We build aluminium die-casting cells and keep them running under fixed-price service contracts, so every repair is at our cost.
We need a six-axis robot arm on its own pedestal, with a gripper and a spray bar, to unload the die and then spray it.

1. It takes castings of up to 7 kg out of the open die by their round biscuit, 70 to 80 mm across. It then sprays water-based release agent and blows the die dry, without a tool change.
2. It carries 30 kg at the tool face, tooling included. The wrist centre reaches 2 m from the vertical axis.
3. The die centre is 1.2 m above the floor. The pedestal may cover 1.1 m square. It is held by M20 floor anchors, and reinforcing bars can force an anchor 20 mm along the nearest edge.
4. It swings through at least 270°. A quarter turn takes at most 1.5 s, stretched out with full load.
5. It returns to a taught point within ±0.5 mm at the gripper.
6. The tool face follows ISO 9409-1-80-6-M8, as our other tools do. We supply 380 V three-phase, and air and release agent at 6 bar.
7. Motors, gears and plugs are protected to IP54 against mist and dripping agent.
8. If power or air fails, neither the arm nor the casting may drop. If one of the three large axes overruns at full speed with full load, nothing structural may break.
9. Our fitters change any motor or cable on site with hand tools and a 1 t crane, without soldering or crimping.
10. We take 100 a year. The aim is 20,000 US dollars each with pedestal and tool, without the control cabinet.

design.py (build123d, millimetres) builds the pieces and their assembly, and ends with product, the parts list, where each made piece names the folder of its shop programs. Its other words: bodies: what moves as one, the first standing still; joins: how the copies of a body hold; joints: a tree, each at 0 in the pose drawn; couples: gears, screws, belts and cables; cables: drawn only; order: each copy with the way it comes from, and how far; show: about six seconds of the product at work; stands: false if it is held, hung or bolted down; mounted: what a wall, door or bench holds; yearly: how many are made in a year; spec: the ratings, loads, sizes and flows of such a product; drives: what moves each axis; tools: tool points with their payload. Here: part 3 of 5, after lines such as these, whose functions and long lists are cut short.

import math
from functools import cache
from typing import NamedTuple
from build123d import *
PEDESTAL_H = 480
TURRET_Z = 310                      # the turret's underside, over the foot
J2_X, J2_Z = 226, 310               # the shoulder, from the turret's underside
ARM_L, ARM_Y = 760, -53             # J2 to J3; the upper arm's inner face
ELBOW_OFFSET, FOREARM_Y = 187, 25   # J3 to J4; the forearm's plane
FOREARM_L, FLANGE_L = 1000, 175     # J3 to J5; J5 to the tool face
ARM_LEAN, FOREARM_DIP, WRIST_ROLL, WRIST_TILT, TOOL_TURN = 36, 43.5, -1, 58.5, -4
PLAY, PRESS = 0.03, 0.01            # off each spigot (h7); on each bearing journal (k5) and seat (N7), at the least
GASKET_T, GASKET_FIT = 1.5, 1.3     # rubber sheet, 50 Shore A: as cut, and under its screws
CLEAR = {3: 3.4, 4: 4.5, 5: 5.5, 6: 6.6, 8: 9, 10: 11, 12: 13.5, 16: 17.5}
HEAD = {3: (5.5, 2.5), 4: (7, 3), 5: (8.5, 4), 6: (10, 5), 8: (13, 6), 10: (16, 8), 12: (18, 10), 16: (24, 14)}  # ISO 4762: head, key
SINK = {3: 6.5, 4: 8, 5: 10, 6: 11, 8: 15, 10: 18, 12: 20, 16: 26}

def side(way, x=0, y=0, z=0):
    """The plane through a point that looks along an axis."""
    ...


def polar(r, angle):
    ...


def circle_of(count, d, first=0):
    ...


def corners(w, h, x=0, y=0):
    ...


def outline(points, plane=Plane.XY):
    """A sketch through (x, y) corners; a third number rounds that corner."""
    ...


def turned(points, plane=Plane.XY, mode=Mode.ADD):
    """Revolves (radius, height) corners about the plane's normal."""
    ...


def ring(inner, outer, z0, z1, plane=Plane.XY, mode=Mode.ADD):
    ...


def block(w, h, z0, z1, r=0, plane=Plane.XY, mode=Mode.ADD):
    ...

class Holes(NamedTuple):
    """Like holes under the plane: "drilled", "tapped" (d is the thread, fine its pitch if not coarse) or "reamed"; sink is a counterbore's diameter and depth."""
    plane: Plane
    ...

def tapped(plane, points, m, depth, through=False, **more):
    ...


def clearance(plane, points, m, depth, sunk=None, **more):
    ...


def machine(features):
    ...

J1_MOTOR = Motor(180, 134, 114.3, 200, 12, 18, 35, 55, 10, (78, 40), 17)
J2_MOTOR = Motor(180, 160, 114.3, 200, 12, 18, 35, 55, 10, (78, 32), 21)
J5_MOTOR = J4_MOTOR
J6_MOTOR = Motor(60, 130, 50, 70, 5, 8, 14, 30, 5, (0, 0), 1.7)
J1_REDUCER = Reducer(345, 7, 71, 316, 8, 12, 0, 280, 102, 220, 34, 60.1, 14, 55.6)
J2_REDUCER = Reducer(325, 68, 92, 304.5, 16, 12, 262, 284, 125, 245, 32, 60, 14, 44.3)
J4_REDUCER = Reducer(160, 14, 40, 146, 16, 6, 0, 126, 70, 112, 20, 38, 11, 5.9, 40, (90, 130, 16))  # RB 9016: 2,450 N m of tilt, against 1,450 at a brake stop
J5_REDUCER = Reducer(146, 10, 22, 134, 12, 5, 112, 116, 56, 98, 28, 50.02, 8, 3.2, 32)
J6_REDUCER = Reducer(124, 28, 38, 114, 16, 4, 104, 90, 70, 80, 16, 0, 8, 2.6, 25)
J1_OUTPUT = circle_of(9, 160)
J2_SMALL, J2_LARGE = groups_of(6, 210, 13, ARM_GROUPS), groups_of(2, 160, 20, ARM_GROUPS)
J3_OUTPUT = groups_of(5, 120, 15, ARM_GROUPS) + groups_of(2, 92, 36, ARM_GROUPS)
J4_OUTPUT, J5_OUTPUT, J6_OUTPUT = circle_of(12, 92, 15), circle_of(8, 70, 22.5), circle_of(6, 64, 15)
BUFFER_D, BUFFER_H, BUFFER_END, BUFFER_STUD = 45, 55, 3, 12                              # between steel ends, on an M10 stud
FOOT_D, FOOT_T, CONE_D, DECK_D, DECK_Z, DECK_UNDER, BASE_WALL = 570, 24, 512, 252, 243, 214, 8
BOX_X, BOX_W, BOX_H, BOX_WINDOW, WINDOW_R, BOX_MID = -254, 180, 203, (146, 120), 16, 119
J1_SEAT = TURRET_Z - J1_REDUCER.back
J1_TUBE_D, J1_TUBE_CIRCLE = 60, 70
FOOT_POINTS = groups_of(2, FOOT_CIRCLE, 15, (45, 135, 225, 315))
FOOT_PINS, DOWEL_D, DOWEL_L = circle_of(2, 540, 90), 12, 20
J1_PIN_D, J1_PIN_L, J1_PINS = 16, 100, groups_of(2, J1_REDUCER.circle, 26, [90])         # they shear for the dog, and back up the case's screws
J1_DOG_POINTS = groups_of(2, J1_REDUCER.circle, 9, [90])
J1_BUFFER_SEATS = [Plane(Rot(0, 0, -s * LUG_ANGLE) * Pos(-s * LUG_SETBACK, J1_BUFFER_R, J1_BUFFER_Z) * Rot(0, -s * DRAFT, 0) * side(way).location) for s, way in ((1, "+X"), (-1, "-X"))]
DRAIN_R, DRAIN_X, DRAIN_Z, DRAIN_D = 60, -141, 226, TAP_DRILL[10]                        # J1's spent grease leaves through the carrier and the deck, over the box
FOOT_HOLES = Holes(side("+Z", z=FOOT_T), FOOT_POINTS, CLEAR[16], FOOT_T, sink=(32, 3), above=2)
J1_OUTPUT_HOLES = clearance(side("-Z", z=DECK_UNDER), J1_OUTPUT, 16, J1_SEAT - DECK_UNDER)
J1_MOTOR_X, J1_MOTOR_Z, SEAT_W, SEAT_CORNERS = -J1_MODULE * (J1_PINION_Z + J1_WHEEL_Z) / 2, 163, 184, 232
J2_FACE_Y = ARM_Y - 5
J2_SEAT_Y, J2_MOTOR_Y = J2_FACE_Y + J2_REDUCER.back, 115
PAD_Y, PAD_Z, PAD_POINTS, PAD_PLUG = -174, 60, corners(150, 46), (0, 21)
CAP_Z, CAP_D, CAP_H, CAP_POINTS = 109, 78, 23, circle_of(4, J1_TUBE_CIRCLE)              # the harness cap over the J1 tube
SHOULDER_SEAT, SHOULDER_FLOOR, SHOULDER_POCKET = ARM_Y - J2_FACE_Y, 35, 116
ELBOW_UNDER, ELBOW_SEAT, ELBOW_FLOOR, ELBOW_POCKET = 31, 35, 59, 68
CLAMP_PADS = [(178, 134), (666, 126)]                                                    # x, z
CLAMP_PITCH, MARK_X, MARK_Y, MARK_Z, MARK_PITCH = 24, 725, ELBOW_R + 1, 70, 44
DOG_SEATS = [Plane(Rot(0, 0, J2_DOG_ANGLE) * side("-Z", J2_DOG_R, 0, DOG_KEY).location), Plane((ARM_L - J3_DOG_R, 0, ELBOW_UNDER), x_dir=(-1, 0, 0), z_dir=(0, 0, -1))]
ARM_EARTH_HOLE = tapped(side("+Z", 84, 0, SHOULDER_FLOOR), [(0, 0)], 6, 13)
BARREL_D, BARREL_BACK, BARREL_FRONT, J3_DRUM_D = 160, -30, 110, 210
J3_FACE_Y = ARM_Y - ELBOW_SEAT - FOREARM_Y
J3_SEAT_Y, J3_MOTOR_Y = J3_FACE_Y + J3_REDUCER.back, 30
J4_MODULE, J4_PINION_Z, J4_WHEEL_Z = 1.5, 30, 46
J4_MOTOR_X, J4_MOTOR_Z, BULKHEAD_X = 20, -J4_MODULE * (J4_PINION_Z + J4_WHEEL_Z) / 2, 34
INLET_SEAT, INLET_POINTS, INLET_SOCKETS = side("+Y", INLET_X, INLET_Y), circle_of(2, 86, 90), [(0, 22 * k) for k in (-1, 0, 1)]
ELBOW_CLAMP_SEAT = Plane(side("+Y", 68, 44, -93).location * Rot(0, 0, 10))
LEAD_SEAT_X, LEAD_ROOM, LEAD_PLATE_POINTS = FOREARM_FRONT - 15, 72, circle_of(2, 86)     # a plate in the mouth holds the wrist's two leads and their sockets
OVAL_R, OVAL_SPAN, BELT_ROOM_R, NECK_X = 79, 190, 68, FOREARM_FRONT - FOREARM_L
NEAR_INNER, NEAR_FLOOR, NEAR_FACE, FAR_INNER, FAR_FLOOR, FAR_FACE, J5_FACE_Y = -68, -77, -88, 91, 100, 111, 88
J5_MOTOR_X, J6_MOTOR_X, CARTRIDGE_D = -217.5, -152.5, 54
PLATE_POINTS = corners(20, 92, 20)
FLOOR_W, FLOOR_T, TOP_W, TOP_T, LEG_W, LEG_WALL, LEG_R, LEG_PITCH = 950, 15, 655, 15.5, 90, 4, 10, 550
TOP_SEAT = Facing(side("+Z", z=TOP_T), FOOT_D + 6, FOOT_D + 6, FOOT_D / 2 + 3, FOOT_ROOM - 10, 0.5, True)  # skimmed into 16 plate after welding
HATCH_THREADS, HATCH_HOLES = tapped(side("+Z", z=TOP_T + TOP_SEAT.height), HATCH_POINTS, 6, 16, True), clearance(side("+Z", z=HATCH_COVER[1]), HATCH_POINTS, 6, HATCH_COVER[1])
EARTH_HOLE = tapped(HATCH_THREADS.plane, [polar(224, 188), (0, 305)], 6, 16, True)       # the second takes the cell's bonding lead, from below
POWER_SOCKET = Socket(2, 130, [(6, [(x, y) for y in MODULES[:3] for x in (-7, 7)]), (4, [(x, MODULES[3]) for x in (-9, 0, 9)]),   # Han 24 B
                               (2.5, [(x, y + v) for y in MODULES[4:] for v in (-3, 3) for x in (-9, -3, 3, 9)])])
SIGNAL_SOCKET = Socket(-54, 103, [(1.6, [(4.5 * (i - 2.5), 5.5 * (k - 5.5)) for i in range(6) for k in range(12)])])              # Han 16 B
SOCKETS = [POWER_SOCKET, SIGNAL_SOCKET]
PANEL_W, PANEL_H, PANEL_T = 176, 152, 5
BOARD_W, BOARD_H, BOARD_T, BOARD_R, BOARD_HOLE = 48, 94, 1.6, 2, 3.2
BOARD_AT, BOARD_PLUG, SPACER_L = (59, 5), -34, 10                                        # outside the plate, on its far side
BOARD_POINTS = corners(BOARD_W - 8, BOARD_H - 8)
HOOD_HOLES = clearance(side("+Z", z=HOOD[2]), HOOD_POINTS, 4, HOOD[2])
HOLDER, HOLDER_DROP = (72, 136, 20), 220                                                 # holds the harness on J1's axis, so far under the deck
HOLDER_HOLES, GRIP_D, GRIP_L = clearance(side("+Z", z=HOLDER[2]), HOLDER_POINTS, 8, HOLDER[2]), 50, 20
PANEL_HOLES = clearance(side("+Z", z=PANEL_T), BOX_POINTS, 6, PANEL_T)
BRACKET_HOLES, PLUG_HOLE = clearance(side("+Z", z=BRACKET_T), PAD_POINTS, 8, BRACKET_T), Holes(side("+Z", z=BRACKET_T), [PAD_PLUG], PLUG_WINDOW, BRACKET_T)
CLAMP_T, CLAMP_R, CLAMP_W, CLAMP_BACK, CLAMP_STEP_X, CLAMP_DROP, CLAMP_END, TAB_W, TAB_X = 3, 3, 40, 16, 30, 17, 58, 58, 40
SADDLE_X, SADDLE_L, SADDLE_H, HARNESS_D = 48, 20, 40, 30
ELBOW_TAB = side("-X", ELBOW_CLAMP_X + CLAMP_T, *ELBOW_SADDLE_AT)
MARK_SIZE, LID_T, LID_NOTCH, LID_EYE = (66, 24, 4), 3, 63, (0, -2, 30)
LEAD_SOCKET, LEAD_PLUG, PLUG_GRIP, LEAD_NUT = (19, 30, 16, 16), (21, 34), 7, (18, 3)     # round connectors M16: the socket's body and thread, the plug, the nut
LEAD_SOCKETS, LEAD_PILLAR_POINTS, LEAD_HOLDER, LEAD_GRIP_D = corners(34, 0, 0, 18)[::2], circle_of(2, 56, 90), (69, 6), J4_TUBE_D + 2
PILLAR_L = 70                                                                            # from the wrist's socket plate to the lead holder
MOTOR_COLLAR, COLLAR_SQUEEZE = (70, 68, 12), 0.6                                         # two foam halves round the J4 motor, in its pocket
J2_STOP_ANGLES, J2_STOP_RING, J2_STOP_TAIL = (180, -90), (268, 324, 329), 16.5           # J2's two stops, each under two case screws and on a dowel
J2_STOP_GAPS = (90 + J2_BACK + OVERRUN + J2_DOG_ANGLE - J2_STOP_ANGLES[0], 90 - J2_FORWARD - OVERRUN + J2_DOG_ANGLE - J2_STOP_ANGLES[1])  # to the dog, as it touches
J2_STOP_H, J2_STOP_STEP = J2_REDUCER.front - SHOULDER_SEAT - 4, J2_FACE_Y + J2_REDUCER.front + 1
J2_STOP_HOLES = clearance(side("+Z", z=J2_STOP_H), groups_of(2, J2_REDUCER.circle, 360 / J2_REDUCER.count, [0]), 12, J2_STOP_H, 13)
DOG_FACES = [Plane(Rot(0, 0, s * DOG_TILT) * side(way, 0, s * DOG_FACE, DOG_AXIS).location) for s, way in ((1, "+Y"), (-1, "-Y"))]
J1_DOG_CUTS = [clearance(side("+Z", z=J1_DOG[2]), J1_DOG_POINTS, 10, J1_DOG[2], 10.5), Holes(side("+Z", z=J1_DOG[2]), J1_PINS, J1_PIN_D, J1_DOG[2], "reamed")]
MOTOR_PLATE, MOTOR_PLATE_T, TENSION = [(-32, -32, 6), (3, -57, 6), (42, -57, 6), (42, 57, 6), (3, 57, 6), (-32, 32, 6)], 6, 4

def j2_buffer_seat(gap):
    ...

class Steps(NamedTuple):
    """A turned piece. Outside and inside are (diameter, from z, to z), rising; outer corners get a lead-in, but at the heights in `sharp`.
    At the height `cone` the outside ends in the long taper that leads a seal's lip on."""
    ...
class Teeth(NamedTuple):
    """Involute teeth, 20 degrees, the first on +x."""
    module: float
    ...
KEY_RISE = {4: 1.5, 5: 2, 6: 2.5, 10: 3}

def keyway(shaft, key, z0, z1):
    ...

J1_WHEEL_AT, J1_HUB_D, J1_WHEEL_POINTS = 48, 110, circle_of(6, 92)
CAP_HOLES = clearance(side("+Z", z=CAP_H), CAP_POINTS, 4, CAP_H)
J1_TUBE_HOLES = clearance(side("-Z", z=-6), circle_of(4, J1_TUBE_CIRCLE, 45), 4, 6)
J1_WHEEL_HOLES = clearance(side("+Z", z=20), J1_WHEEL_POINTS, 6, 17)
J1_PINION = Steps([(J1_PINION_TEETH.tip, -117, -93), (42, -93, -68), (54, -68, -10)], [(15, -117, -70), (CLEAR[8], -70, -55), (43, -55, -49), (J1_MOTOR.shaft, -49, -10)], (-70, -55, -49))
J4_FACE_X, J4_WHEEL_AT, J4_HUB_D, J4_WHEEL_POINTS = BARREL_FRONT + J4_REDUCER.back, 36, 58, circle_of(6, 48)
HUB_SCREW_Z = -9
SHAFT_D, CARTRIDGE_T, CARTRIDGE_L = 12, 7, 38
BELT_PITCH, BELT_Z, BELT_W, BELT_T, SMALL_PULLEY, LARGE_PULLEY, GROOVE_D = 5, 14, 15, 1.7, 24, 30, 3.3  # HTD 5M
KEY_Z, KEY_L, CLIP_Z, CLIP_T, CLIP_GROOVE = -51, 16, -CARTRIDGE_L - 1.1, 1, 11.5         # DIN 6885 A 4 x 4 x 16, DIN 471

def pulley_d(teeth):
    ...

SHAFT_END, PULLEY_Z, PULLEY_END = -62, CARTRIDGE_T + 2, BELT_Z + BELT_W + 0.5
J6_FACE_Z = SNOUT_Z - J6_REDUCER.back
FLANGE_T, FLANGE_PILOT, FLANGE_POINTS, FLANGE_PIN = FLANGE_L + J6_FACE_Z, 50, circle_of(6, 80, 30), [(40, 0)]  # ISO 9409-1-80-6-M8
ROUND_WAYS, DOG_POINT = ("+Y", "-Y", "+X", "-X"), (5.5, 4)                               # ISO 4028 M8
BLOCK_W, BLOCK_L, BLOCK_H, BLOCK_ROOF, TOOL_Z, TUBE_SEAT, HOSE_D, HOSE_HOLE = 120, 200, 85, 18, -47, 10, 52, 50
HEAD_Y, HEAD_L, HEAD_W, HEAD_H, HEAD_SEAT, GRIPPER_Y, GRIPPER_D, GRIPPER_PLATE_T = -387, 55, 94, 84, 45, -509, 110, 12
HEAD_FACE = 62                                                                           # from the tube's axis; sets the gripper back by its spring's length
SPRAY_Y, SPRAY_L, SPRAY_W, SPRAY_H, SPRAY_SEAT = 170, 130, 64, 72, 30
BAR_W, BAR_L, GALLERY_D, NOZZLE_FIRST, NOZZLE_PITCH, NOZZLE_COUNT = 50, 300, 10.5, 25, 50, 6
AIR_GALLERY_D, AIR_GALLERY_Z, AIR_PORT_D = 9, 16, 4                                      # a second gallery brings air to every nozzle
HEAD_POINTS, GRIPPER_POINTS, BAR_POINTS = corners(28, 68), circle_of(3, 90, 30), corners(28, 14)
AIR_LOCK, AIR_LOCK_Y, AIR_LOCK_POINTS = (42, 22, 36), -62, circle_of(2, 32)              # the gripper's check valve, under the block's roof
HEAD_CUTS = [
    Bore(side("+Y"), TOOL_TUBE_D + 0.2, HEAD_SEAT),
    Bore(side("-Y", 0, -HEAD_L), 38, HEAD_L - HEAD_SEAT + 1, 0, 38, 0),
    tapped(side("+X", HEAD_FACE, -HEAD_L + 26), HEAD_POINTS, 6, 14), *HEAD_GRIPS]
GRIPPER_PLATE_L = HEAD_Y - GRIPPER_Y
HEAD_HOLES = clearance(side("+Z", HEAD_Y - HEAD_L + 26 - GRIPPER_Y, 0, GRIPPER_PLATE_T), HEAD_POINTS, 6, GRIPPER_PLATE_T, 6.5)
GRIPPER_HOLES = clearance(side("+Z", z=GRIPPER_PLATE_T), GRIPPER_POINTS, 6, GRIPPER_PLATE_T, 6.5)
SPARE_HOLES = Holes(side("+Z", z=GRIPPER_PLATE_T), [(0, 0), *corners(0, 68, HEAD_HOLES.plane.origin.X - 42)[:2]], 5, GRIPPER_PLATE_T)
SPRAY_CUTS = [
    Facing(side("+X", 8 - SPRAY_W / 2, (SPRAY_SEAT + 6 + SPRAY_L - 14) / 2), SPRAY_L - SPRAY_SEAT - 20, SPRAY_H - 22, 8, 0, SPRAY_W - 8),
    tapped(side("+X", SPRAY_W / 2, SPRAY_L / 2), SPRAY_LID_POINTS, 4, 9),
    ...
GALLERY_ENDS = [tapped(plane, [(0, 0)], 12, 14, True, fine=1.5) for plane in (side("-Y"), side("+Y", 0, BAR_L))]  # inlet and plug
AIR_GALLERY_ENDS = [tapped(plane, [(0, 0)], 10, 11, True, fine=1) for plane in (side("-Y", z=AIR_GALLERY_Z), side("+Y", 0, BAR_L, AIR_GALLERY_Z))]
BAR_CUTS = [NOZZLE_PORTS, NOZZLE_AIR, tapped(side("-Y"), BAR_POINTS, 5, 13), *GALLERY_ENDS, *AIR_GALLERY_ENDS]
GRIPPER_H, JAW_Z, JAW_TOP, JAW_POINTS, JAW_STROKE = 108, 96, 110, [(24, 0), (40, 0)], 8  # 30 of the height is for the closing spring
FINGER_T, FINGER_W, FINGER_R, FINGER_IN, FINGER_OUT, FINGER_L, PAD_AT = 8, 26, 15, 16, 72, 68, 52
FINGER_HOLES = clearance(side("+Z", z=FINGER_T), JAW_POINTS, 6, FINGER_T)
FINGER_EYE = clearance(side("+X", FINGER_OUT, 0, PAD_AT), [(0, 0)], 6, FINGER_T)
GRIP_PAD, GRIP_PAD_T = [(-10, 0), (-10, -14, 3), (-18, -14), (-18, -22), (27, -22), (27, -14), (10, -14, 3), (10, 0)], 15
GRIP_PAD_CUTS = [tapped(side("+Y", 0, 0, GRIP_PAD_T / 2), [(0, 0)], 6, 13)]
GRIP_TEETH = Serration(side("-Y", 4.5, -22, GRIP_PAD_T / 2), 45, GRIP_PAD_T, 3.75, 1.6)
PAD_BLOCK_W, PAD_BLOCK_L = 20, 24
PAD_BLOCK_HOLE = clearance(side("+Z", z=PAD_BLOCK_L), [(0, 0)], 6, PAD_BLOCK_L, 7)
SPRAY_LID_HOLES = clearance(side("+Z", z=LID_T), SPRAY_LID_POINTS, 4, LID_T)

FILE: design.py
def make_gripper_head():
    with BuildPart() as head:
        block(HEAD_W, HEAD_H, 0, HEAD_L, 0, side("-Y", HEAD_FACE - HEAD_W / 2))
        machine(HEAD_CUTS)
    return head.part

def make_gripper_plate():
    with BuildPart() as plate:
        with BuildSketch():
            Circle(GRIPPER_D / 2)
            Rectangle(GRIPPER_PLATE_L, GRIPPER_D, align=(Align.MIN, Align.CENTER))
        extrude(amount=GRIPPER_PLATE_T)
        machine([HEAD_HOLES, GRIPPER_HOLES, SPARE_HOLES])
    return plate.part


def make_finger():
    t, r, x = FINGER_T, FINGER_R, FINGER_OUT
    with BuildPart() as finger:
        extrude(outline([(FINGER_IN, 0), (x, 0, r + t), (x, FINGER_L), (x - t, FINGER_L), (x - t, t, r), (FINGER_IN, t)], side("-Y")), FINGER_W / 2, both=True)
        machine([FINGER_HOLES, FINGER_EYE])
    return finger.part


def make_grip_pad(teeth=True):
    with BuildPart() as pad:
        extrude(outline(GRIP_PAD), GRIP_PAD_T)
        machine(GRIP_PAD_CUTS + [GRIP_TEETH] * teeth)
    return pad.part


def make_pad_block():
    with BuildPart() as piece:
        block(PAD_BLOCK_W, PAD_BLOCK_W, 0, PAD_BLOCK_L)
        machine([PAD_BLOCK_HOLE])
    return piece.part


def make_spray_box():
    with BuildPart() as box:
        block(SPRAY_W, SPRAY_H, 0, SPRAY_L, 0, side("+Y"))
        machine(SPRAY_CUTS)
    return box.part


def make_spray_lid():
    with BuildPart() as lid:
        block(SPRAY_L, SPRAY_H, 0, LID_T, 2)
        machine([SPRAY_LID_HOLES])
    return lid.part


def make_nozzle_bar():
    with BuildPart() as bar:
        block(BAR_W, BAR_W, 0, BAR_L, 0, side("+Y"))
        ring(0, GALLERY_D, 0, BAR_L, side("+Y"), Mode.SUBTRACT)
        ring(0, AIR_GALLERY_D, 0, BAR_L, side("+Y", z=AIR_GALLERY_Z), Mode.SUBTRACT)
        machine(BAR_CUTS)
    return bar.part


def motor_zones(m):
    """Stator bore and outside, and where stator, brake and encoder lie."""
    room = m.length - 6
    brake_end = room if m.cap[1] else room - 20
    return 0.52 * m.frame, 0.8 * m.frame, (m.flange + 2, brake_end - 26), (brake_end - 22, brake_end), (brake_end + 8, brake_end + (30 if m.cap[1] else 20))


def motor_plugs(m):
    """The plugs of a large motor: diameter, height over the flange, and where each begins and ends."""
    return [(44 if m.frame > 150 else 34, m.length - 46, m.frame / 2, m.frame / 2 + 88), (30, m.length + 18, m.cap[0] / 2 - 4, m.frame / 2 + 34)]


def motor_o_ring(m):
    return (round(m.spigot) + 6, 2.5) if m.frame > 100 else (m.spigot + 2, 1.5)


def face_groove(bore, cord, plane=Plane.XY):
    """An O-ring's groove under the plane: squeezed 20%, filled 73%."""
    ring(bore, bore + 2.7 * cord, -0.8 * cord, 0, plane, Mode.SUBTRACT)


PLUG_FOOT, PLUG_POINTS, PLUG_NOSE, PLUG_AXIS = (30, 20, 4), circle_of(2, 22), 16, 9       # the angled plug on a wrist motor's end
PLUG_HOLES = clearance(side("+Z", z=PLUG_FOOT[2]), PLUG_POINTS, 3, PLUG_FOOT[2])


def end_socket(m):
    return tapped(side("+Z", z=m.length + PLUG_FOOT[2]), PLUG_POINTS, 3, 8, True)


def make_motor_plug():
    with BuildPart() as plug:
        block(*PLUG_FOOT[:2], 0, PLUG_FOOT[2], 3)
        block(14, PLUG_FOOT[1], PLUG_FOOT[2], PLUG_AXIS + 7, 3)
        ring(0, 13, 0, PLUG_NOSE, side("+Y", z=PLUG_AXIS))
        block(11.8, 11.8, -3, 0, 2, side("+Z", 0, 2))  # off centre, so that it goes in one way only
        machine([PLUG_HOLES])
    return plug.part


def make_motor_housing(m, top_plug=False):
    half, (_, outside, _, brake, encoder) = m.frame / 2, motor_zones(m)
    with BuildPart() as motor:
        block(m.frame, m.frame, 0, m.flange)
        ring(0, m.circle + 2 * m.m + 4, 0, m.flange, mode=Mode.INTERSECT)
        with BuildSketch(Plane.XY.offset(m.flange)):
            if m.cap[1]:
                across = m.circle - HEAD[m.m][0] - 4
                Rectangle(m.frame, m.frame)
                Rectangle(across, across, rotation=45, mode=Mode.INTERSECT)
                for turn in range(0, 180, 45):
                    with Locations(Rot(0, 0, turn)), GridLocations(across if turn % 90 else m.frame, m.frame / 14, 2, 5):
                        Rectangle(8, m.frame / 36, mode=Mode.SUBTRACT)
            else:
                RectangleRounded(m.frame, m.waist, 2)
                RectangleRounded(m.waist, m.frame, 2)
        extrude(amount=m.length - m.flange)
        ring(0, m.spigot - PLAY, -3, 0)
        if m.cap[1]:
            turned([(0, m.length), (m.cap[0] / 2, m.length), (m.cap[0] / 2, m.length + m.cap[1], 4), (0, m.length + m.cap[1])])
            add([Pos(x, y, m.length) * make_cap_screw(m.m // 2 + 2, 4) for x, y in circle_of(4, across - 24, 45)])  # the heads of its tie screws
            for d, z, x0, x1 in motor_plugs(m):
                at = side("+X", 0, 0, z)
                block(d + 8, min(d + 8, 2 * (m.length + m.cap[1] - z) - 2), x0 - 5, x0 + 24, 3, at)
                turned([(0, x0), (0.42 * d, x0), (0.42 * d, x0 + 30), (d / 2, x0 + 30), (d / 2, x0 + 48), (0.42 * d, x0 + 48), (0.42 * d, x1 - 26), (0.46 * d, x1 - 26), (0.46 * d, x1, 0.25 * d), (0, x1)], at)
        elif top_plug:
            block(30, 30, half, half + 38, 8, side("+X", 0, 0, m.length - 34))
            ring(0, 26, m.length - 76, m.length - 40, side("+Z", half + 23))
        else:
            block(*PLUG_FOOT[:2], -PLUG_FOOT[2], 0, 3, end_socket(m).plane)
            block(12, 12, -3.5, 0, 2, side("+Z", 0, 2, m.length + PLUG_FOOT[2]), Mode.SUBTRACT)
            machine([end_socket(m)])
        face_groove(*motor_o_ring(m), side("-Z"))
        ring(0, outside, m.flange, brake[1], mode=Mode.SUBTRACT)
        ring(0, 0.36 * m.frame, brake[1], encoder[1], mode=Mode.SUBTRACT)
        ring(0, m.shaft + 0.1, -3, m.flange, mode=Mode.SUBTRACT)
        machine([m.holes])
    return motor.part


def make_motor_stator(m):
    bore, outside, span, _, _ = motor_zones(m)
    return make_ring(bore, outside, *span)


def make_motor_brake(m):
    _, outside, _, span, _ = motor_zones(m)
    return make_ring(m.shaft + 0.1, outside, *span)


def make_motor_encoder(m):
    return make_ring(m.shaft / 2 + 0.1, 0.36 * m.frame, *motor_zones(m)[4])


def shaft_end(m):
    return tapped(side("-Z", z=-m.shaft_l), [(0, 0)], 8 if m.shaft > 30 else 6 if m.shaft > 20 else 5, 20, True)


def make_motor_rotor(m):
    bore, _, span, brake, encoder = motor_zones(m)
    with BuildPart() as rotor:
        Steps([(m.shaft - 0.01, -m.shaft_l, span[0]), (bore - 1.2, *span), (m.shaft - 0.01, span[1], brake[1] + 2), (m.shaft / 2, brake[1] + 2, encoder[1] - 2)]).turn()
        block(m.key - 0.02, m.shaft_l - 6, m.shaft / 2 - 3, m.shaft / 2 + KEY_RISE[m.key], (m.key - 0.02) / 2, side("+X", 0, 0, -m.shaft_l / 2 - 1))
        machine([shaft_end(m)])
    return rotor.part


# Teeth (but for the sun gears'), cranks and rollers are left out, and each main bearing is one ring
class InputShaft(NamedTuple):
    """A strain wave unit's own input bearings: their size, where each begins, and the diameter of the tail on the case that holds the first."""
    bearing: tuple
    at: tuple
    tail: float

    @property
    def shoulder(self):
        return self.bearing[0] + 4

    def cut(self):
        return [make_ring(0, self.bearing[1], z, z + self.bearing[2]) for z in self.at]


J4_INPUT, J6_INPUT = InputShaft((50, 65, 7), (-78, -20), 76), InputShaft((20, 37, 9), (-112, -79), 46)  # 6810, 6904
# The cases' pin holes are reamed together with the stops that they hold
J1_DOG_THREADS = tapped(J1_REDUCER.holes.plane, J1_DOG_POINTS, 10, 20)
CASE_HOLES = {J1_REDUCER: [Holes(J1_REDUCER.holes.plane, J1_PINS, J1_PIN_D - 2 * PRESS, J1_REDUCER.holes.depth), J1_DOG_THREADS],
              J2_REDUCER: [Holes(J2_REDUCER.holes.plane, circle_of(8, J2_REDUCER.circle), DOWEL_D + PLAY, J2_REDUCER.holes.depth)]}


def reducer_o_ring(r):
    return (r.spigot - 5, 3, -r.back - 8) if r.spigot > 200 else (r.spigot - 3, 2, -r.back - 8)


def output_o_ring(r):
    return round(r.bore) + 6, 2


def bearing_spans(r, cycloidal):
    wide = r.bearing[2]
    return [(-r.plate - wide - 0.1, -r.plate - 0.1)] + cycloidal * [(2 - r.length, 2 - r.length + wide)]


def make_reducer_case(r, cycloidal, input_d=0, shaft=None):
    seat, core, spans = r.output + 1, r.cup or r.output - 2 * r.race, bearing_spans(r, cycloidal)
    nose = [(r.nose, -8 if cycloidal else -3, 0)] if r.nose else []
    with BuildPart() as case:
        Steps([(r.spigot - PLAY, -r.length, -r.back), (r.flange, -r.back, -r.front)] + [(d, -r.front, z) for d, z, _ in nose]).turn()
        ring(0, seat, spans[0][0], 0, mode=Mode.SUBTRACT)
        ring(0, r.bearing[1], *spans[0], mode=Mode.SUBTRACT)
        ring(0, max(core, r.bearing[0]) + 0.6, -r.length + (0 if cycloidal else 3), 0, mode=Mode.SUBTRACT)
        if shaft:
            ring(0, shaft.tail, shaft.at[0] - 2, -r.length)
            ring(0, shaft.shoulder + 2, shaft.at[0] - 2, 0, mode=Mode.SUBTRACT)
            machine([shaft])
        else:
            ring(0, *((seat, -r.length, spans[1][1]) if cycloidal else (input_d + 0.1, -r.length, 0)), mode=Mode.SUBTRACT)
        bore, cord, z = reducer_o_ring(r)
        ring(bore, r.spigot, z - 0.68 * cord, z + 0.68 * cord, mode=Mode.SUBTRACT)
        machine([r.holes, *CASE_HOLES.get(r, [])])
    return case.part


def make_unit_bearing(size):
    return make_ring(size[0] + 0.04, size[1], 0, size[2])


def make_reducer_output(r, cycloidal, holes, hub_d=0):
    """The carrier of a cycloidal reducer, or the flexspline cup and flange of a strain wave gear."""
    core, neck = r.bearing[0], bearing_spans(r, cycloidal)[0][0] - 1
    body = [(core, -r.length, -r.plate)] if cycloidal else [(r.cup, 4 - r.length, neck), (core, neck, -r.plate)]
    with BuildPart() as output:
        Steps([*body, (r.output - PLAY, -r.plate, 0)], sharp=() if cycloidal else (neck,)).turn()
        ring(0, max(hub_d + 0.1, r.bore) if cycloidal else min(core, r.cup) - 2, -r.length, -r.plate, mode=Mode.SUBTRACT)
        if not cycloidal:
            ring(0, r.cup - 2, -r.length, neck - 1, mode=Mode.SUBTRACT)
        if r.bore:
            ring(0, r.bore, -r.length, 0, mode=Mode.SUBTRACT)
        if r.bore and not hub_d:
            face_groove(*output_o_ring(r))
        machine(holes)
    return output.part


def into_output(points, m, depth):
    return tapped(side("+Z"), points, m, depth, True)


J1_THREADS, J3_THREADS = [into_output(J1_OUTPUT, 16, 30), Holes(side("+Z"), [(-DRAIN_R, 0)], DRAIN_D, J1_REDUCER.length)], [into_output(J3_OUTPUT, 8, 20)]
J2_THREADS = [into_output(J2_SMALL, 10, 24), into_output(J2_LARGE, 16, 31)]
J4_THREADS, J5_THREADS, J6_THREADS = [into_output(J4_OUTPUT, 8, 18)], [into_output(J5_OUTPUT, 6, 15)], [into_output(J6_OUTPUT, 6, 15)]
J1_HUB_END, J4_HUB_END = -J1_REDUCER.back - J1_WHEEL_AT - 3, J4_WHEEL_AT + 12 - J4_FACE_X
J1_HUB_THREADS = tapped(side("-Z", z=J1_HUB_END), J1_WHEEL_POINTS, 6, 14, True)
J4_HUB_THREADS = tapped(side("-Z", z=J4_HUB_END), J4_WHEEL_POINTS, 4, 12, True)
J1_HUB, J5_HUB = 78, 26
BEVEL_MODULE, BEVEL_TEETH, BEVEL_FACE, BEVEL_BACK, BEVEL_HUB, BEVEL_SCREW_Z = 2, 20, 9, -37, 30, -31


def make_j1_input():
    with BuildPart() as hub:
        Steps([(J1_HUB_D - PLAY, J1_HUB_END, J1_HUB_END + 18), (J1_HUB, J1_HUB_END + 18, -J1_REDUCER.plate - 1)], [(J1_TUBE_D + 2, J1_HUB_END, -J1_REDUCER.plate - 1)]).turn()
        machine([J1_HUB_THREADS])
    return hub.part


def input_gear_length(m, r, reach):
    return reach - r.plate - 2


def make_input_gear(m, r, reach):
    """The sun gear that comes with a cycloidal reducer, in the motor's frame; reach is from the motor's flange to the output face."""
    end, teeth = -input_gear_length(m, r, reach), Teeth(r.bore / 20, 16, -input_gear_length(m, r, reach), 18 - input_gear_length(m, r, reach))
    with BuildPart() as gear:
        Steps([(teeth.tip, end, end + 18), (0.65 * r.bore, end + 18, -m.shaft_l - 10), (r.bore - 1, -m.shaft_l - 10, -8)],
              [(SINK[shaft_end(m).d], end, -m.shaft_l - 14), (CLEAR[shaft_end(m).d], -m.shaft_l - 14, -m.shaft_l), (m.shaft, -m.shaft_l, -8)]).turn()
        machine([teeth, keyway(m.shaft, m.key, -m.shaft_l, -8)])
    return gear.part


def wave_cam(r):
    return r.cup - 2.4, 5 - r.length, 15 - r.length


def make_j4_input():
    cam, (d, _, wide), (rear, front) = wave_cam(J4_REDUCER), J4_INPUT.bearing, J4_INPUT.at
    with BuildPart() as hub:
        Steps([(J4_HUB_D - PLAY, J4_HUB_END, J4_HUB_END + 16), (d, J4_HUB_END + 16, rear + wide), (J4_INPUT.shoulder, rear + wide, cam[1]), cam,
               (J4_INPUT.shoulder, cam[2], front), (d, front, front + wide)], [(J4_REDUCER.bore, J4_HUB_END, front + wide)]).turn()
        machine([J4_HUB_THREADS])
    return hub.part


def make_j5_input():
    """An end screw draws the floor of its bore against the pulley shaft."""
    cam, r, floor = wave_cam(J5_REDUCER), J5_REDUCER, FAR_FLOOR + SHAFT_END - J5_FACE_Y
    with BuildPart() as hub:
        Steps([(J5_HUB, -r.length, cam[1]), cam, (J5_HUB, cam[2], -r.plate - 1)], [(CLEAR[4], -r.length, floor), (SHAFT_D + 0.02, floor, -r.plate - 1)]).turn()
        machine([keyway(SHAFT_D, 4, floor, -r.plate - 1)])
    return hub.part


def make_j6_input():
    cam, r, back = wave_cam(J6_REDUCER), J6_REDUCER, J6_FACE_Z - BEVEL_BACK
    (d, _, wide), (rear, front) = J6_INPUT.bearing, J6_INPUT.at
    with BuildPart() as shaft:
        Steps([(SHAFT_D - 0.01, back - 22, back), (d, back, rear + wide), (J6_INPUT.shoulder, rear + wide, front), (d, front, cam[1]), cam, (d, cam[2], -r.plate - 1)]).turn()
        block(3.98, KEY_L, 3, SHAFT_D / 2 + KEY_RISE[4], 1.99, side("+X", 0, 0, back - 11))
    return shaft.part


# ---------------------------------------------------------------- other bought parts
def make_ring(inner, outer, z0, z1):
    with BuildPart() as piece:
        ring(inner, outer, z0, z1)
    return piece.part


def make_race(size, outer):
    """A ball bearing's outer ring with its raceway, or its inner ring with the balls."""
    bore, outside, width = size
    pitch, ball, ring_t = (bore + outside) / 4, 0.145 * (outside - bore), 0.15 * (outside - bore)
    with BuildPart() as race:
        if outer:
            ring(outside - 2 * ring_t, outside, 0, width)
            with Locations((0, 0, width / 2)):
                Torus(pitch, ball + 0.02, mode=Mode.SUBTRACT)
        else:
            ring(bore, bore + 2 * ring_t, 0, width)
            with Locations((0, 0, width / 2)), PolarLocations(pitch, int(1.9 * pitch / ball), 10):
                Sphere(ball)
    return race.part


def make_lip_seal(size):
    bore, outside, width = (size[0] / 2, size[1] / 2, size[2])
    with BuildPart() as seal:
        turned([(outside, 0), (outside, width), (outside - 1.5, width), (outside - 1.5, 1.5), (bore + 2.5, 1.5), (bore + 1.5, width - 1), (bore, width - 2), (bore + 1, 0)])
    return seal.part


def make_o_ring(bore, cord):
    with BuildPart() as o_ring:
        Torus((bore + cord) / 2, cord / 2)
    return o_ring.part


def make_grommet(hole, bore, wall, inner_lip=False):
    """It is held by a lip on each side of the wall, or is 3% tight in its hole."""
    with BuildPart() as grommet:
        ring(bore, hole * (1 if inner_lip else 1.03), -wall, 0)
        for z in (0, -wall - 3)[:1 + inner_lip]:
            ring(bore, hole + 6, z, z + 3)
    return grommet.part


HARNESS_WAYS = [(-7, 15, 12), (-18, 4, 7), (7, 15, 12), (18, 4, 7), (0, -10, 26)]     # x, y, cable
HARNESS_BELLY = 2                                                                        # under the J1 tube the cables spread to so many times their spacing, for slack
LEAD_BEND = 45                                                                           # the radius of their still ends in the base
WRIST_WAYS = [(-7, 5, 9), (7, 5, 9)]


def make_cable_grip(hole, length, ways):
    """A split rubber insert that holds cables and seals round them."""
    with BuildPart() as grip:
        Steps([(hole + 6, -4, 0), (1.03 * hole, 0, length)], sharp=(0,)).turn()
        for x, y, d in ways:
            ring(0, d, -4, length, side("+Z", x, y), Mode.SUBTRACT)
    return grip.part


def make_lead_socket():
    """It goes through its plate from behind; the nut and then the plug screw onto its nose."""
    body, length, thread, nose = LEAD_SOCKET
    with BuildPart() as socket:
        Steps([(body - 4, -length, 8 - length), (body, 8 - length, 0), (thread, 0, nose)], sharp=(0,)).turn()
        ring(0, thread - 4, 6, nose, mode=Mode.SUBTRACT)
    return socket.part


def make_lead_nut():
    with BuildPart() as nut:
        hexagon(LEAD_NUT[0], 0, LEAD_NUT[1])
        ring(0, LEAD_SOCKET[2], 0, LEAD_NUT[1], mode=Mode.SUBTRACT)
    return nut.part


def make_lead_plug():
    d, length = LEAD_PLUG
    with BuildPart() as plug:
        Steps([(d, -PLUG_GRIP, 6), (d - 3, 6, length - PLUG_GRIP)]).turn()
        ring(0, LEAD_SOCKET[2], -PLUG_GRIP, 0, mode=Mode.SUBTRACT)
    return plug.part


def make_bevel_gear():
    """Apex on the origin, hub toward -z."""
    cone = BEVEL_MODULE * BEVEL_TEETH / 2 * math.sqrt(2)
    inner = (cone - BEVEL_FACE) / cone
    on_cone = lambda h, f: (f * (cone + h) / math.sqrt(2), f * (h - cone) / math.sqrt(2))
    flank = [(-3, 1.85), (-1, 1.72), (0, 1.47), (1, 1.08), (2, 0.58)]
    sections = [Wire.make_polygon([(on_cone(h, f)[0], f * s * t, on_cone(h, f)[1]) for s in (1, -1) for h, t in flank[::s]]) for f in (1, inner)]
    tooth = Solid.make_loft(sections, ruled=True)
    with BuildPart() as gear:
        turned([(SHAFT_D / 2, BEVEL_BACK), (BEVEL_HUB / 2, BEVEL_BACK), on_cone(cone * 0.75 - cone, 1), on_cone(-2.5, 1), on_cone(-2.5, inner), (SHAFT_D / 2, on_cone(-2.5, inner)[1])])
        add([Rot(0, 0, k * 360 / BEVEL_TEETH) * tooth for k in range(BEVEL_TEETH)])
        machine([keyway(SHAFT_D, 4, BEVEL_BACK, -10), BEVEL_SCREW])
    return gear.part


BEVEL_SCREW = tapped(side("+X", BEVEL_HUB / 2, 0, BEVEL_SCREW_Z), [(0, 0)], 4, 8, True)
PULLEY_SCREW = tapped(side("+X", 15, 0, HUB_SCREW_Z), [(0, 0)], 4, 7, True)
DRIVEN_SCREW = tapped(side("+X", pulley_d(LARGE_PULLEY) / 2, 0, BELT_Z + BELT_W / 2), [(0, 0)], 4, 16, True)


def toothed_rim(teeth, z0, z1):
    """HTD 5M grooves, with their rounded tips."""
    with BuildSketch(Plane.XY.offset(z0)) as rim:
        Circle(pulley_d(teeth) / 2)
        with PolarLocations(pulley_d(teeth) / 2 - 0.5, teeth):
            Circle(GROOVE_D / 2, mode=Mode.SUBTRACT)
        fillet([v for v in rim.vertices() if math.hypot(v.X, v.Y) > pulley_d(teeth) / 2 - 0.01], 0.48)
    extrude(rim.sketch, z1 - z0)


def make_motor_pulley():
    top, foot = 0.5 - BELT_Z, -PULLEY_END
    with BuildPart() as pulley:
        toothed_rim(SMALL_PULLEY, foot, top)
        for z in (foot - 1, top):
            ring(0, pulley_d(SMALL_PULLEY) + 6, z, z + 1)
        ring(0, 30, top, -4)
        ring(0, J5_MOTOR.shaft, foot - 1, -4, mode=Mode.SUBTRACT)
        machine([keyway(J5_MOTOR.shaft, J5_MOTOR.key, foot - 1, -4), PULLEY_SCREW])
    return pulley.part


def make_driven_pulley():
    with BuildPart() as pulley:
        toothed_rim(LARGE_PULLEY, BELT_Z - 0.5, PULLEY_END)
        ring(0, 24, PULLEY_Z, BELT_Z)
        ring(0, SHAFT_D, PULLEY_Z, PULLEY_END, mode=Mode.SUBTRACT)
        machine([keyway(SHAFT_D, 4, PULLEY_Z, PULLEY_END), DRIVEN_SCREW])
    return pulley.part


def make_belt(motor_x):
    with BuildPart() as belt:
        for grow, mode in ((BELT_T, Mode.ADD), (0, Mode.SUBTRACT)):
            large, small = pulley_d(LARGE_PULLEY) / 2 + grow, pulley_d(SMALL_PULLEY) / 2 + grow
            angle = 90 + math.degrees(math.asin((large - small) / -motor_x))
            (a, b), (c, d) = polar(large, angle), polar(small, angle)
            with BuildSketch(Plane.XY.offset(BELT_Z)):
                with BuildLine():
                    ThreePointArc((a, b), (large, 0), (a, -b))
                    Line((a, -b), (motor_x + c, -d))
                    ThreePointArc((motor_x + c, -d), (motor_x - small, 0), (motor_x + c, d))
                    Line((motor_x + c, d), (a, b))
                make_face()
            extrude(amount=BELT_W, mode=mode)
    return belt.part


def make_key():
    with BuildPart() as key:
        block(3.98, KEY_L - 0.1, 0, 4, 1.99)
    return key.part


def make_circlip():
    with BuildPart() as clip:
        ring(CLIP_GROOVE, 15.5, 0, CLIP_T)
        block(8, 2, 0, CLIP_T, 0, side("+Z", -7), Mode.SUBTRACT)
    return clip.part


@cache
def make_cap_screw(m, length):
    head, key = HEAD[m]
    tip = min(0.12 * m, 0.6)
    with BuildPart() as screw:
        turned([(0, -length), (m / 2 - tip, -length), (m / 2, tip - length), (m / 2, 0), (head / 2, 0), (head / 2, 0.9 * m), (head / 2 - 0.09 * m, m), (0, m)])
        with BuildSketch(Plane.XY.offset(m)):
            RegularPolygon(key / 2, 6, major_radius=False)
        extrude(amount=-0.55 * m, mode=Mode.SUBTRACT)
    return screw.part


@cache
def make_set_screw(m, length):
    tip = min(0.12 * m, 0.6)
    with BuildPart() as screw:
        turned([(0, -length), (m / 2 - tip, -length), (m / 2, tip - length), (m / 2, 0), (0, 0)])
        with BuildSketch():
            RegularPolygon(m / 4, 6, major_radius=False)
        extrude(amount=-0.39 * length, mode=Mode.SUBTRACT)
    return screw.part


@cache
def make_dog_screw(m, length):
    with BuildPart() as screw:
        add(make_set_screw(m, length - DOG_POINT[1]))
        ring(0, DOG_POINT[0], -length, DOG_POINT[1] - length)
    return screw.part


def make_nut():
    with BuildPart() as nut:
        hexagon(24, 0, 14.8)
        turned([(8, 0), (12, 0), (14, 1.5), (14, 13.3), (12, 14.8), (8, 14.8)], mode=Mode.INTERSECT)
    return nut.part


def make_buffer():
    r, top = BUFFER_D / 2, BUFFER_H - BUFFER_END
    with BuildPart() as buffer:
        turned([(0, -BUFFER_STUD), (5, -BUFFER_STUD), (5, 0), (r, 0), (r, BUFFER_END), (r - 1, BUFFER_END), (r - 1, top), (r, top), (r, BUFFER_H), (0, BUFFER_H)])
    return buffer.part


def make_dowel(d, length):
    with BuildPart() as dowel:
        turned([(0, 0), (0.4 * d, 0), (d / 2, 0.1 * d), (d / 2, length - 0.1 * d), (0.4 * d, length), (0, length)])
    return dowel.part


def make_diamond_pin(d, length):
    """The shank is pressed in; the head slides in, and is relieved along x, so it only clocks."""
    with BuildPart() as pin:
        Steps([(d + 2 * PRESS, 0, length / 2), (d - PLAY, length / 2, length)]).turn()
        for s in (-1, 1):
            relief = outline([(s * d / 8, d / 2), (s * d / 3, 0), (s * d / 8, -d / 2), (s * d, -d), (s * d, d)], Plane.XY.offset(length / 2))
            extrude(relief, length / 2, mode=Mode.SUBTRACT)
    return pin.part


def make_ring_terminal():
    with BuildPart() as lug:
        ring(0, 12, 0, LUG_T)
        block(7, 10, 0, LUG_T, 0, side("+Z", 0, -6))
        ring(0, 7, 10, 20, side("-Y", z=3.5))
        ring(0, 6.4, 0, LUG_T, mode=Mode.SUBTRACT)
    return lug.part


def hexagon(across, z0, z1, plane=Plane.XY):
    with BuildSketch(plane.offset(z0)) as sketch:
        RegularPolygon(across / 2, 6, major_radius=False)
    extrude(sketch.sketch, z1 - z0)


LUG_T = 1.6
SPACER_THREAD = tapped(side("+Z", z=SPACER_L), [(0, 0)], 3, 7, True)
PILLAR_THREAD = tapped(side("+Z", z=PILLAR_L), [(0, 0)], 6, 14, True)
HOLDER_THREAD = tapped(side("+Z", z=HOLDER_DROP), [(0, 0)], 8, 16, True)


def make_spacer(thread, stud=PANEL_T):
    with BuildPart() as spacer:
        hexagon(HEAD[thread.d][0], 0, thread.plane.origin.Z)
        ring(0, thread.d, -stud, 0)
        machine([thread])
    return spacer.part


def make_socket(s):
    """Bulkhead housing with its contact insert and its locking lever."""
    end = s.pitch / 2
    lever = [(end - 7, 8, 3), (end + 3, 28, 3), (end - 5, 34, 3), (end - 15, 20, 3)]
    with BuildPart() as socket:
        block(43, s.pitch + 10, 0, 5, 4)
        block(43, s.pitch - 10, 5, 28, 5)
        block(35, s.pitch - 18, 16, 28, 2, mode=Mode.SUBTRACT)
        block(34, s.pitch - 20, -18, 0, 3)
        for x in (-24, 21.5):
            extrude(outline(lever + [(-y, z, r) for y, z, r in reversed(lever)], side("+X", x)), 2.5)
        machine([s.holes, *[Holes(side("+Z", z=16), places, d, 8) for d, places in s.contacts]])
    return socket.part


JAW_ANGLES = (-90, 30, 150)
GRIPPER_THREADS = tapped(side("-Z"), GRIPPER_POINTS, 6, 14, True)
AIR_PORTS = tapped(side("+X", GRIPPER_D / 2 - 2.5, 0, HEAD_FACE), [(0, -6), (0, 6)], 5, 6, True, sink=(11, 0), above=1)
JAW_THREADS = tapped(side("+Z", z=JAW_TOP), JAW_POINTS, 6, 12, True)
AIR_LOCK_HOLES = clearance(side("+Z", z=AIR_LOCK[2]), AIR_LOCK_POINTS, 4, AIR_LOCK[2])


def jaw_section(gap, x0, x1, turn=0, mode=Mode.ADD):
    at = Plane(Rot(0, 0, turn) * side("+X", 0, 0, JAW_Z).location)
    block(22 + gap, 8 + gap, x0, x1, 0, at, mode)
    block(10 + gap, 2 * (JAW_TOP - JAW_Z) - 4 + gap, x0, x1, 0, at.shift_origin(at.origin + Vector(0, 0, 2)), mode)


def make_gripper_body():
    with BuildPart() as body:
        Steps([(GRIPPER_D - 4, 0, GRIPPER_H)]).turn()
        for angle in JAW_ANGLES:
            at = Plane(Rot(0, 0, -angle) * side("+X").location)
            block(32, 30, 30, GRIPPER_D / 2 + 3, 0, at.shift_origin(at.origin + Vector(0, 0, GRIPPER_H - 15)))
            block(7, 18, GRIPPER_D / 2 - 6, GRIPPER_D / 2 + 3, 0, at.shift_origin(at.origin + Vector(0, 0, GRIPPER_H - 40)))
            jaw_section(0.1, 16 - JAW_STROKE, GRIPPER_D / 2 + 4, -angle, Mode.SUBTRACT)
            for turn in (50, 70):
                ring(0, 5, 4, GRIPPER_H, side("+Z", *polar(GRIPPER_D / 2 - 2, turn - angle)), Mode.SUBTRACT)
        machine([GRIPPER_THREADS, AIR_PORTS])
    return body.part


def make_air_lock():
    """A double check valve with push-in ports: each side opens only while the other has pressure."""
    with BuildPart() as valve:
        block(*AIR_LOCK[:2], 0, AIR_LOCK[2], 2)
        ports = [(x, 0) for _, x in AIR_PORTS.points]
        machine([AIR_LOCK_HOLES, Holes(side("+Y", 0, AIR_LOCK[1] / 2, -TOOL_Z - BLOCK_ROOF), ports, AIR_FITTING.tube, AIR_LOCK[1])])
    return valve.part


def make_gripper_jaw():
    with BuildPart() as jaw:
        jaw_section(0, 16, GRIPPER_D / 2 + 3)
        machine([JAW_THREADS])
    return jaw.part


NOZZLE_AIR_WAYS, NOZZLE_AIR_JETS, AIR_CAP_THREAD = circle_of(2, 15), circle_of(2, 11.5), (20, 28, 34)  # the air cap screws on, M20 x 1


def make_nozzle_body():
    """Agent comes through the stem, past a check valve, simplified; air comes by the groove round it, at any turn of the body."""
    with BuildPart() as body:
        ring(0, 10, -10, 0)
        block(38, 40, 0, 20, 8)
        ring(0, 24, 20, 28)
        ring(0, *AIR_CAP_THREAD)
        ring(0, 5, -10, AIR_CAP_THREAD[2], mode=Mode.SUBTRACT)
        ring(12, 33, 0, 3, mode=Mode.SUBTRACT)
        machine([Holes(side("+Z", z=AIR_CAP_THREAD[2]), NOZZLE_AIR_WAYS, 2.5, AIR_CAP_THREAD[2] - 1)])
    return body.part


def make_nozzle_cap():
    with BuildPart() as cap:
        hexagon(25, 28, 38)
        turned([(0, 38), (10, 38), (8, 46, 2), (4, 47), (3, 54), (0, 54)])
        ring(0, 5, 28, 44, mode=Mode.SUBTRACT)
        ring(0, 1, 44, 54, mode=Mode.SUBTRACT)
        ring(0, *AIR_CAP_THREAD, mode=Mode.SUBTRACT)
        ring(9, 18, AIR_CAP_THREAD[2], AIR_CAP_THREAD[2] + 2.5, mode=Mode.SUBTRACT)
        machine([Holes(side("+Z", z=48), NOZZLE_AIR_JETS, 2, 13)])
    return cap.part


class PushIn(NamedTuple):
    """A straight push-in fitting with a hexagon socket; its sealing face is on z = 0."""
    tube: float
    thread: float
    pitch: float
    thread_l: float
    d: float
    length: float


AIR_FITTING, AGENT_FITTING, FITTING_L = PushIn(6, 5, 0.8, 4, 10, 17), PushIn(8, 12, 1.5, 9, 16, 20), 18.5
BLOW_FITTING = PushIn(8, 10, 1, 7, 14, 20)


def make_push_in(f):
    with BuildPart() as fitting:
        Steps([(f.thread, -f.thread_l, 0), (f.d, 0, f.length - 2), (f.d - 2, f.length - 2, f.length)], [(f.thread / 2, -f.thread_l, 4), (f.tube, 4, f.length)], (0, 4)).turn()
    return fitting.part


def make_hose_fitting():
    with BuildPart() as fitting:
        ring(0, HOSE_HOLE, -FITTING_L, 0)
        hexagon(62, 0, 10)
        Steps([(60, 10, 20), (66, 20, 36)]).turn()
        ring(0, 38, -FITTING_L, 36, mode=Mode.SUBTRACT)
        ring(0, HOSE_D + 1, 14, 36, mode=Mode.SUBTRACT)
    return fitting.part


def make_fitting_nut():
    with BuildPart() as nut:
        hexagon(56, 0, 6)
        ring(0, HOSE_HOLE, 0, 6, mode=Mode.SUBTRACT)
    return nut.part


# ---------------------------------------------------------------- where everything stands
def on(frame, way, x=0, y=0, z=0):
    return frame * side(way, x, y, z).location


def point(frame, x=0, y=0, z=0):
    return [round(v, 3) for v in (frame * Pos(x, y, z)).position]


def heading(frame, x=0, y=0, z=1):
    return [round(v, 6) for v in ((frame * Pos(x, y, z)).position - frame.position).normalized()]


def seats(frames, *patterns, lift=0):
    return [frame * seat * Pos(0, 0, lift) for frame in (frames if isinstance(frames, list) else [frames]) for holes in patterns for seat in holes.seats()]


FLIP = Rot(180, 0, 0)
BASE = Pos(0, 0, PEDESTAL_H)
TURRET = BASE * Pos(0, 0, TURRET_Z)
ARM = on(TURRET, "-Y", J2_X, ARM_Y, J2_Z) * Rot(0, 0, 90 + ARM_LEAN)
ELBOW = Pos(point(ARM, ARM_L, 0, ARM_Y - FOREARM_Y)) * Rot(0, FOREARM_DIP, 0) * Pos(0, 0, ELBOW_OFFSET)
FORE = ELBOW * Rot(WRIST_ROLL, 0, 0)
WRIST = FORE * Pos(FOREARM_L, 0, 0)
TILT = WRIST * Rot(0, WRIST_TILT - 90, 0)
TOOL = TILT * Pos(0, 0, -FLANGE_L) * Rot(0, 0, TOOL_TURN)

EARTH = BASE * Pos(*EARTH_HOLE.points[0], TOP_SEAT.height) * Rot(0, 0, 180)
ARM_EARTH = ARM * ARM_EARTH_HOLE.plane.location * Rot(0, 0, 90)
PANEL_SEAT = on(BASE, "-X", BOX_X, 0, BOX_MID)
PANEL = PANEL_SEAT * Pos(0, 0, GASKET_FIT)
BOARD, HOOD_SEAT = PANEL * Pos(*BOARD_AT, PANEL_T), PANEL * Pos(BOARD_AT[0], 0, PANEL_T)
HOOD_PLACE, PILLARS = HOOD_SEAT * Pos(0, 0, GASKET_FIT), on(BASE, "-Z", z=DECK_UNDER)
HOLDER_PLACE, CAP = PILLARS * Pos(0, 0, HOLDER_DROP), TURRET * Pos(0, 0, CAP_Z)

GRIPS = [HOLDER_PLACE * Pos(0, 0, HOLDER[2]) * FLIP, CAP * Pos(0, 0, CAP_H) * Rot(0, 180, 0)]
POWER, SIGNAL = [PANEL * Pos(s.at, 0, PANEL_T) for s in SOCKETS]
FOOT_NUTS = [on(BASE, "-Z", x, y, -TOP_T) for x, y in FOOT_POINTS]
DOGS, HATCH = [ARM * seat.location for seat in DOG_SEATS], on(BASE, "-Z", z=-TOP_T)
HATCH_PLACE = HATCH * Pos(0, 0, GASKET_FIT)
BRACKET = on(TURRET, "-Y", 0, PAD_Y, PAD_Z)
CLAMPS = [ARM * Pos(x, 0, z) * Rot(0, 0, turn) for (x, z), turn in zip(CLAMP_PADS, (180, 0))]
MARK, LID_SEAT = on(ARM, "+Y", MARK_X, MARK_Y, MARK_Z), on(ELBOW, "-X", BARREL_BACK)
LID, ELBOW_CLAMP = LID_SEAT * Pos(0, 0, GASKET_FIT), ELBOW * ELBOW_CLAMP_SEAT.location
COLLAR_HALVES = [LID_SEAT * Pos(0, -J4_MOTOR_Z, -MOTOR_COLLAR[2]) * Rot(0, 0, turn) for turn in (0, 180)]
SADDLES = [clamp * Pos(SADDLE_X, 0, -CLAMP_DROP) for clamp in CLAMPS] + [ELBOW_CLAMP * ELBOW_TAB.location]
J1_GEAR, J1_DRIVE = on(BASE, "-Z", z=J1_SEAT), TURRET * Pos(J1_MOTOR_X, 0, J1_MOTOR_Z) * Rot(0, 0, 180)
J1_WHEEL_PLACE = TURRET * Pos(0, 0, J1_WHEEL_AT)
J2_GEAR, J2_OUT = on(TURRET, "-Y", J2_X, J2_FACE_Y, J2_Z), ARM * Pos(0, 0, SHOULDER_SEAT)
J2_DRIVE = on(TURRET, "+Y", J2_X, J2_MOTOR_Y, J2_Z) * Rot(0, 0, 180)
J1_DOG_PLACE, J2_STOPS = J1_GEAR * Pos(0, 0, -J1_REDUCER.front), [J2_GEAR * Rot(0, 0, angle) * Pos(0, 0, -J2_REDUCER.front) for angle in J2_STOP_ANGLES]
BUFFERS = [*[BASE * seat.location for seat in J1_BUFFER_SEATS], *[stop * j2_buffer_seat(gap).location for stop, gap in zip(J2_STOPS, J2_STOP_GAPS)], *[DOGS[1] * face.location for face in DOG_FACES]]
J2_STOP_SEATS = seats(J2_STOPS, J2_STOP_HOLES)
J2_CASE_SEATS = [seat for seat in seats(J2_GEAR, J2_REDUCER.holes) if all((seat.position - s.position).length > J2_STOP_H for s in J2_STOP_SEATS)]
J3_GEAR, J3_OUT = on(ELBOW, "-Y", 0, J3_FACE_Y, -ELBOW_OFFSET), ARM * Pos(ARM_L, 0, ELBOW_SEAT)
J3_DRIVE = on(ELBOW, "+Y", 0, J3_MOTOR_Y, -ELBOW_OFFSET) * Rot(0, 0, -90)
J4_GEAR, J4_OUT = on(ELBOW, "+X", J4_FACE_X), on(FORE, "+X", J4_FACE_X)
J4_DRIVE = on(ELBOW, "-X", J4_MOTOR_X, 0, J4_MOTOR_Z) * Rot(0, 0, -90)
WRIST_GRIP, INLET, LEAD_PLATE = on(ELBOW, "+X", J4_MOTOR_X - 2), ELBOW * INLET_SEAT.location, on(FORE, "+X", LEAD_SEAT_X)
LEAD_PILLARS = LEAD_PLATE * FLIP
LEAD_HOLDER_PLACE = LEAD_PILLARS * Pos(0, 0, PILLAR_L)
LEAD_GRIPS = [WRIST_GRIP, LEAD_PLATE * Pos(0, 0, -PILLAR_L - LEAD_HOLDER[1])]
CONNECTORS = [*[INLET * Pos(x, y) for x, y in INLET_SOCKETS], *[LEAD_PLATE * Pos(x, y) for x, y in LEAD_SOCKETS]]
LEAD_PLUGS = [place * Pos(0, 0, LEAD_SOCKET[3]) for place in CONNECTORS]
J4_MESH = Rot(0, 0, -90 + 180 / J4_WHEEL_Z)
J4_WHEEL_PLACE = on(ELBOW, "+X", J4_WHEEL_AT) * J4_MESH
NEAR, FAR = on(WRIST, "-Y", 0, NEAR_FLOOR), on(WRIST, "+Y", 0, FAR_FLOOR)
J5_GEAR, J5_OUT = on(TILT, "+Y", 0, J5_FACE_Y), on(WRIST, "+Y", 0, J5_FACE_Y)
J5_DRIVE, J6_DRIVE = FAR * Pos(J5_MOTOR_X, 0, 0) * FLIP, NEAR * Pos(J6_MOTOR_X, 0, 0) * FLIP
J6_HOUSING = J6_DRIVE * Rot(0, 0, 180)
PLUGS = [J5_DRIVE * end_socket(J5_MOTOR).plane.location, J6_HOUSING * end_socket(J6_MOTOR).plane.location]  # each faces the window under the other belt's cover
J6_GEAR, J6_OUT = on(TILT, "-Z", z=J6_FACE_Z), on(TOOL, "-Z", z=FLANGE_T)
J6_SHAFT, BEVEL_MESH = on(TILT, "-Y", 0, NEAR_FLOOR), 180 / BEVEL_TEETH
BEVELS = [on(TILT, "+Y"), TILT * Rot(0, 0, BEVEL_MESH)]
BEVEL_SHAFT = TILT * Rot(0, 0, BEVEL_MESH) * side("-Z", z=J6_FACE_Z).location
COVER_SEATS = [on(WRIST, "+Y", -OVAL_SPAN / 2, FAR_FACE), on(WRIST, "-Y", -OVAL_SPAN / 2, NEAR_FACE)]
COVERS = [seat * Pos(0, 0, GASKET_FIT) for seat in COVER_SEATS]
MOTOR_PLATES = [FAR * Pos(J5_MOTOR_X, 0, 0), NEAR * Pos(J6_MOTOR_X, 0, 0)]
COLLARS = [on(TOOL, "-Y", 0, -BLOCK_L / 2, TOOL_Z), on(TOOL, "+Y", 0, BLOCK_L / 2, TOOL_Z)]
GRIPPER_HEAD, SPRAY = TOOL * Pos(0, HEAD_Y, TOOL_Z), TOOL * Pos(0, SPRAY_Y, TOOL_Z)
GRIPPER_PLATE = on(TOOL, "+X", HEAD_FACE, GRIPPER_Y, TOOL_Z)
GRIPPER = GRIPPER_PLATE * FLIP
JAWS = [GRIPPER * Rot(0, 0, -angle) for angle in JAW_ANGLES]
FINGERS = [jaw * Pos(0, 0, JAW_TOP) for jaw in JAWS]
PAD_BLOCKS = [on(finger, "+X", FINGER_OUT, 0, PAD_AT) for finger in FINGERS]
BAR, SPRAY_LID, BLOCK_LID = SPRAY * Pos(0, SPRAY_L, 0), on(SPRAY, "+X", SPRAY_W / 2, SPRAY_L / 2), on(TOOL, "-Z", z=-BLOCK_H)
AGENT_INLET, GALLERY_PLUG, BLOW_INLET, BLOW_PLUG = seats(BAR, *GALLERY_ENDS, *AIR_GALLERY_ENDS)
FITTING, AIR_LOCK_PLACE = on(TOOL, "+X", BLOCK_W / 2, 0, TOOL_Z), on(TOOL, "-Z", 0, AIR_LOCK_Y, -BLOCK_ROOF)
LEGS = [Pos(x, y, FLOOR_T) for x, y in corners(LEG_PITCH, LEG_PITCH)]
J2_REACH, J3_REACH = J2_MOTOR_Y - J2_FACE_Y, J3_MOTOR_Y - J3_FACE_Y


def end_screw(frame, m):
    return [frame * Pos(0, 0, -m.shaft_l - 14) * FLIP]


YELLOW, BLACK, GREY, STEEL, ALLOY = "#ffc20a paint", "#0c0c0e paint", "#465062 paint", "blackened steel", "aluminium"
SLOT_HOLES = clearance(side("+Z", z=MOTOR_PLATE_T), PLATE_POINTS, 5, MOTOR_PLATE_T)
# Cap screws are class 12.9; on or in aluminium they are tightened as 8.8 (M6 10, M8 24 N m), which leaves 250 MPa under their heads.
# All screws are set with thread locker, all plugs and nozzles with thread sealant, and bare flange faces with liquid gasket.
CAP_SCREWS = {  # thread, length, finish, body, and where the heads seat
    "Foot bolt": (16, 65, STEEL, "base", seats(BASE, FOOT_HOLES, lift=3)),
    "Earth screw": (6, 12, "zinc steel", "base", [EARTH * Pos(0, 0, LUG_T)]),
    "Hatch screw": (6, 12, "zinc steel", "base", seats(HATCH_PLACE, HATCH_HOLES)),
    "Arm earth screw": (6, 12, YELLOW, "upper arm", [ARM_EARTH * Pos(0, 0, LUG_T)]),
    "J1 output screw": (16, 50, STEEL, "base", seats(BASE, J1_OUTPUT_HOLES)),
    "J1 tube screw": (4, 12, STEEL, "base", seats(BASE * Pos(0, 0, DECK_UNDER), J1_TUBE_HOLES)),
    "Connector plate screw": (6, 16, STEEL, "base", seats(PANEL, PANEL_HOLES)),
    "Socket screw": (4, 10, STEEL, "base", seats(POWER, POWER_SOCKET.holes) + seats(SIGNAL, SIGNAL_SOCKET.holes)),
    "Battery cover screw": (4, 40, STEEL, "base", seats(HOOD_PLACE, HOOD_HOLES)),
    "Holder screw": (8, 30, STEEL, "base", seats(HOLDER_PLACE, HOLDER_HOLES)),
    "Harness cap screw": (4, 30, YELLOW, "turret", seats(CAP, CAP_HOLES)),
    "Board screw": (3, 6, STEEL, "base", [BOARD * Pos(x, y, SPACER_L + BOARD_T) for x, y in BOARD_POINTS]),
    "J1 case screw": (12, 85, YELLOW, "turret", seats(J1_GEAR, J1_REDUCER.holes)),
    "J1 dog screw": (10, 30, STEEL, "turret", seats(J1_DOG_PLACE, J1_DOG_CUTS[0])),
    "J1 wheel screw": (6, 30, STEEL, "J1 input", seats(J1_WHEEL_PLACE, J1_WHEEL_HOLES)),
    "J1 pinion screw": (8, 30, STEEL, "J1 rotor", [J1_DRIVE * Pos(0, 0, J1_PINION.inside[0][2]) * FLIP]),
    "J1 motor screw": (12, 35, STEEL, "turret", seats(J1_DRIVE, J1_MOTOR.holes)),
    "Thread-locked bracket screw": (8, 16, STEEL, "turret", seats(BRACKET, BRACKET_HOLES)),
    "J2 case screw": (12, 45, YELLOW, "turret", J2_CASE_SEATS),
    "J2 stop screw": (12, 90, YELLOW, "turret", J2_STOP_SEATS),
    "J2 motor screw": (12, 35, STEEL, "turret", seats(J2_DRIVE, J2_MOTOR.holes)),
    "J2 gear screw": (8, 30, STEEL, "J2 rotor", end_screw(J2_DRIVE, J2_MOTOR)),
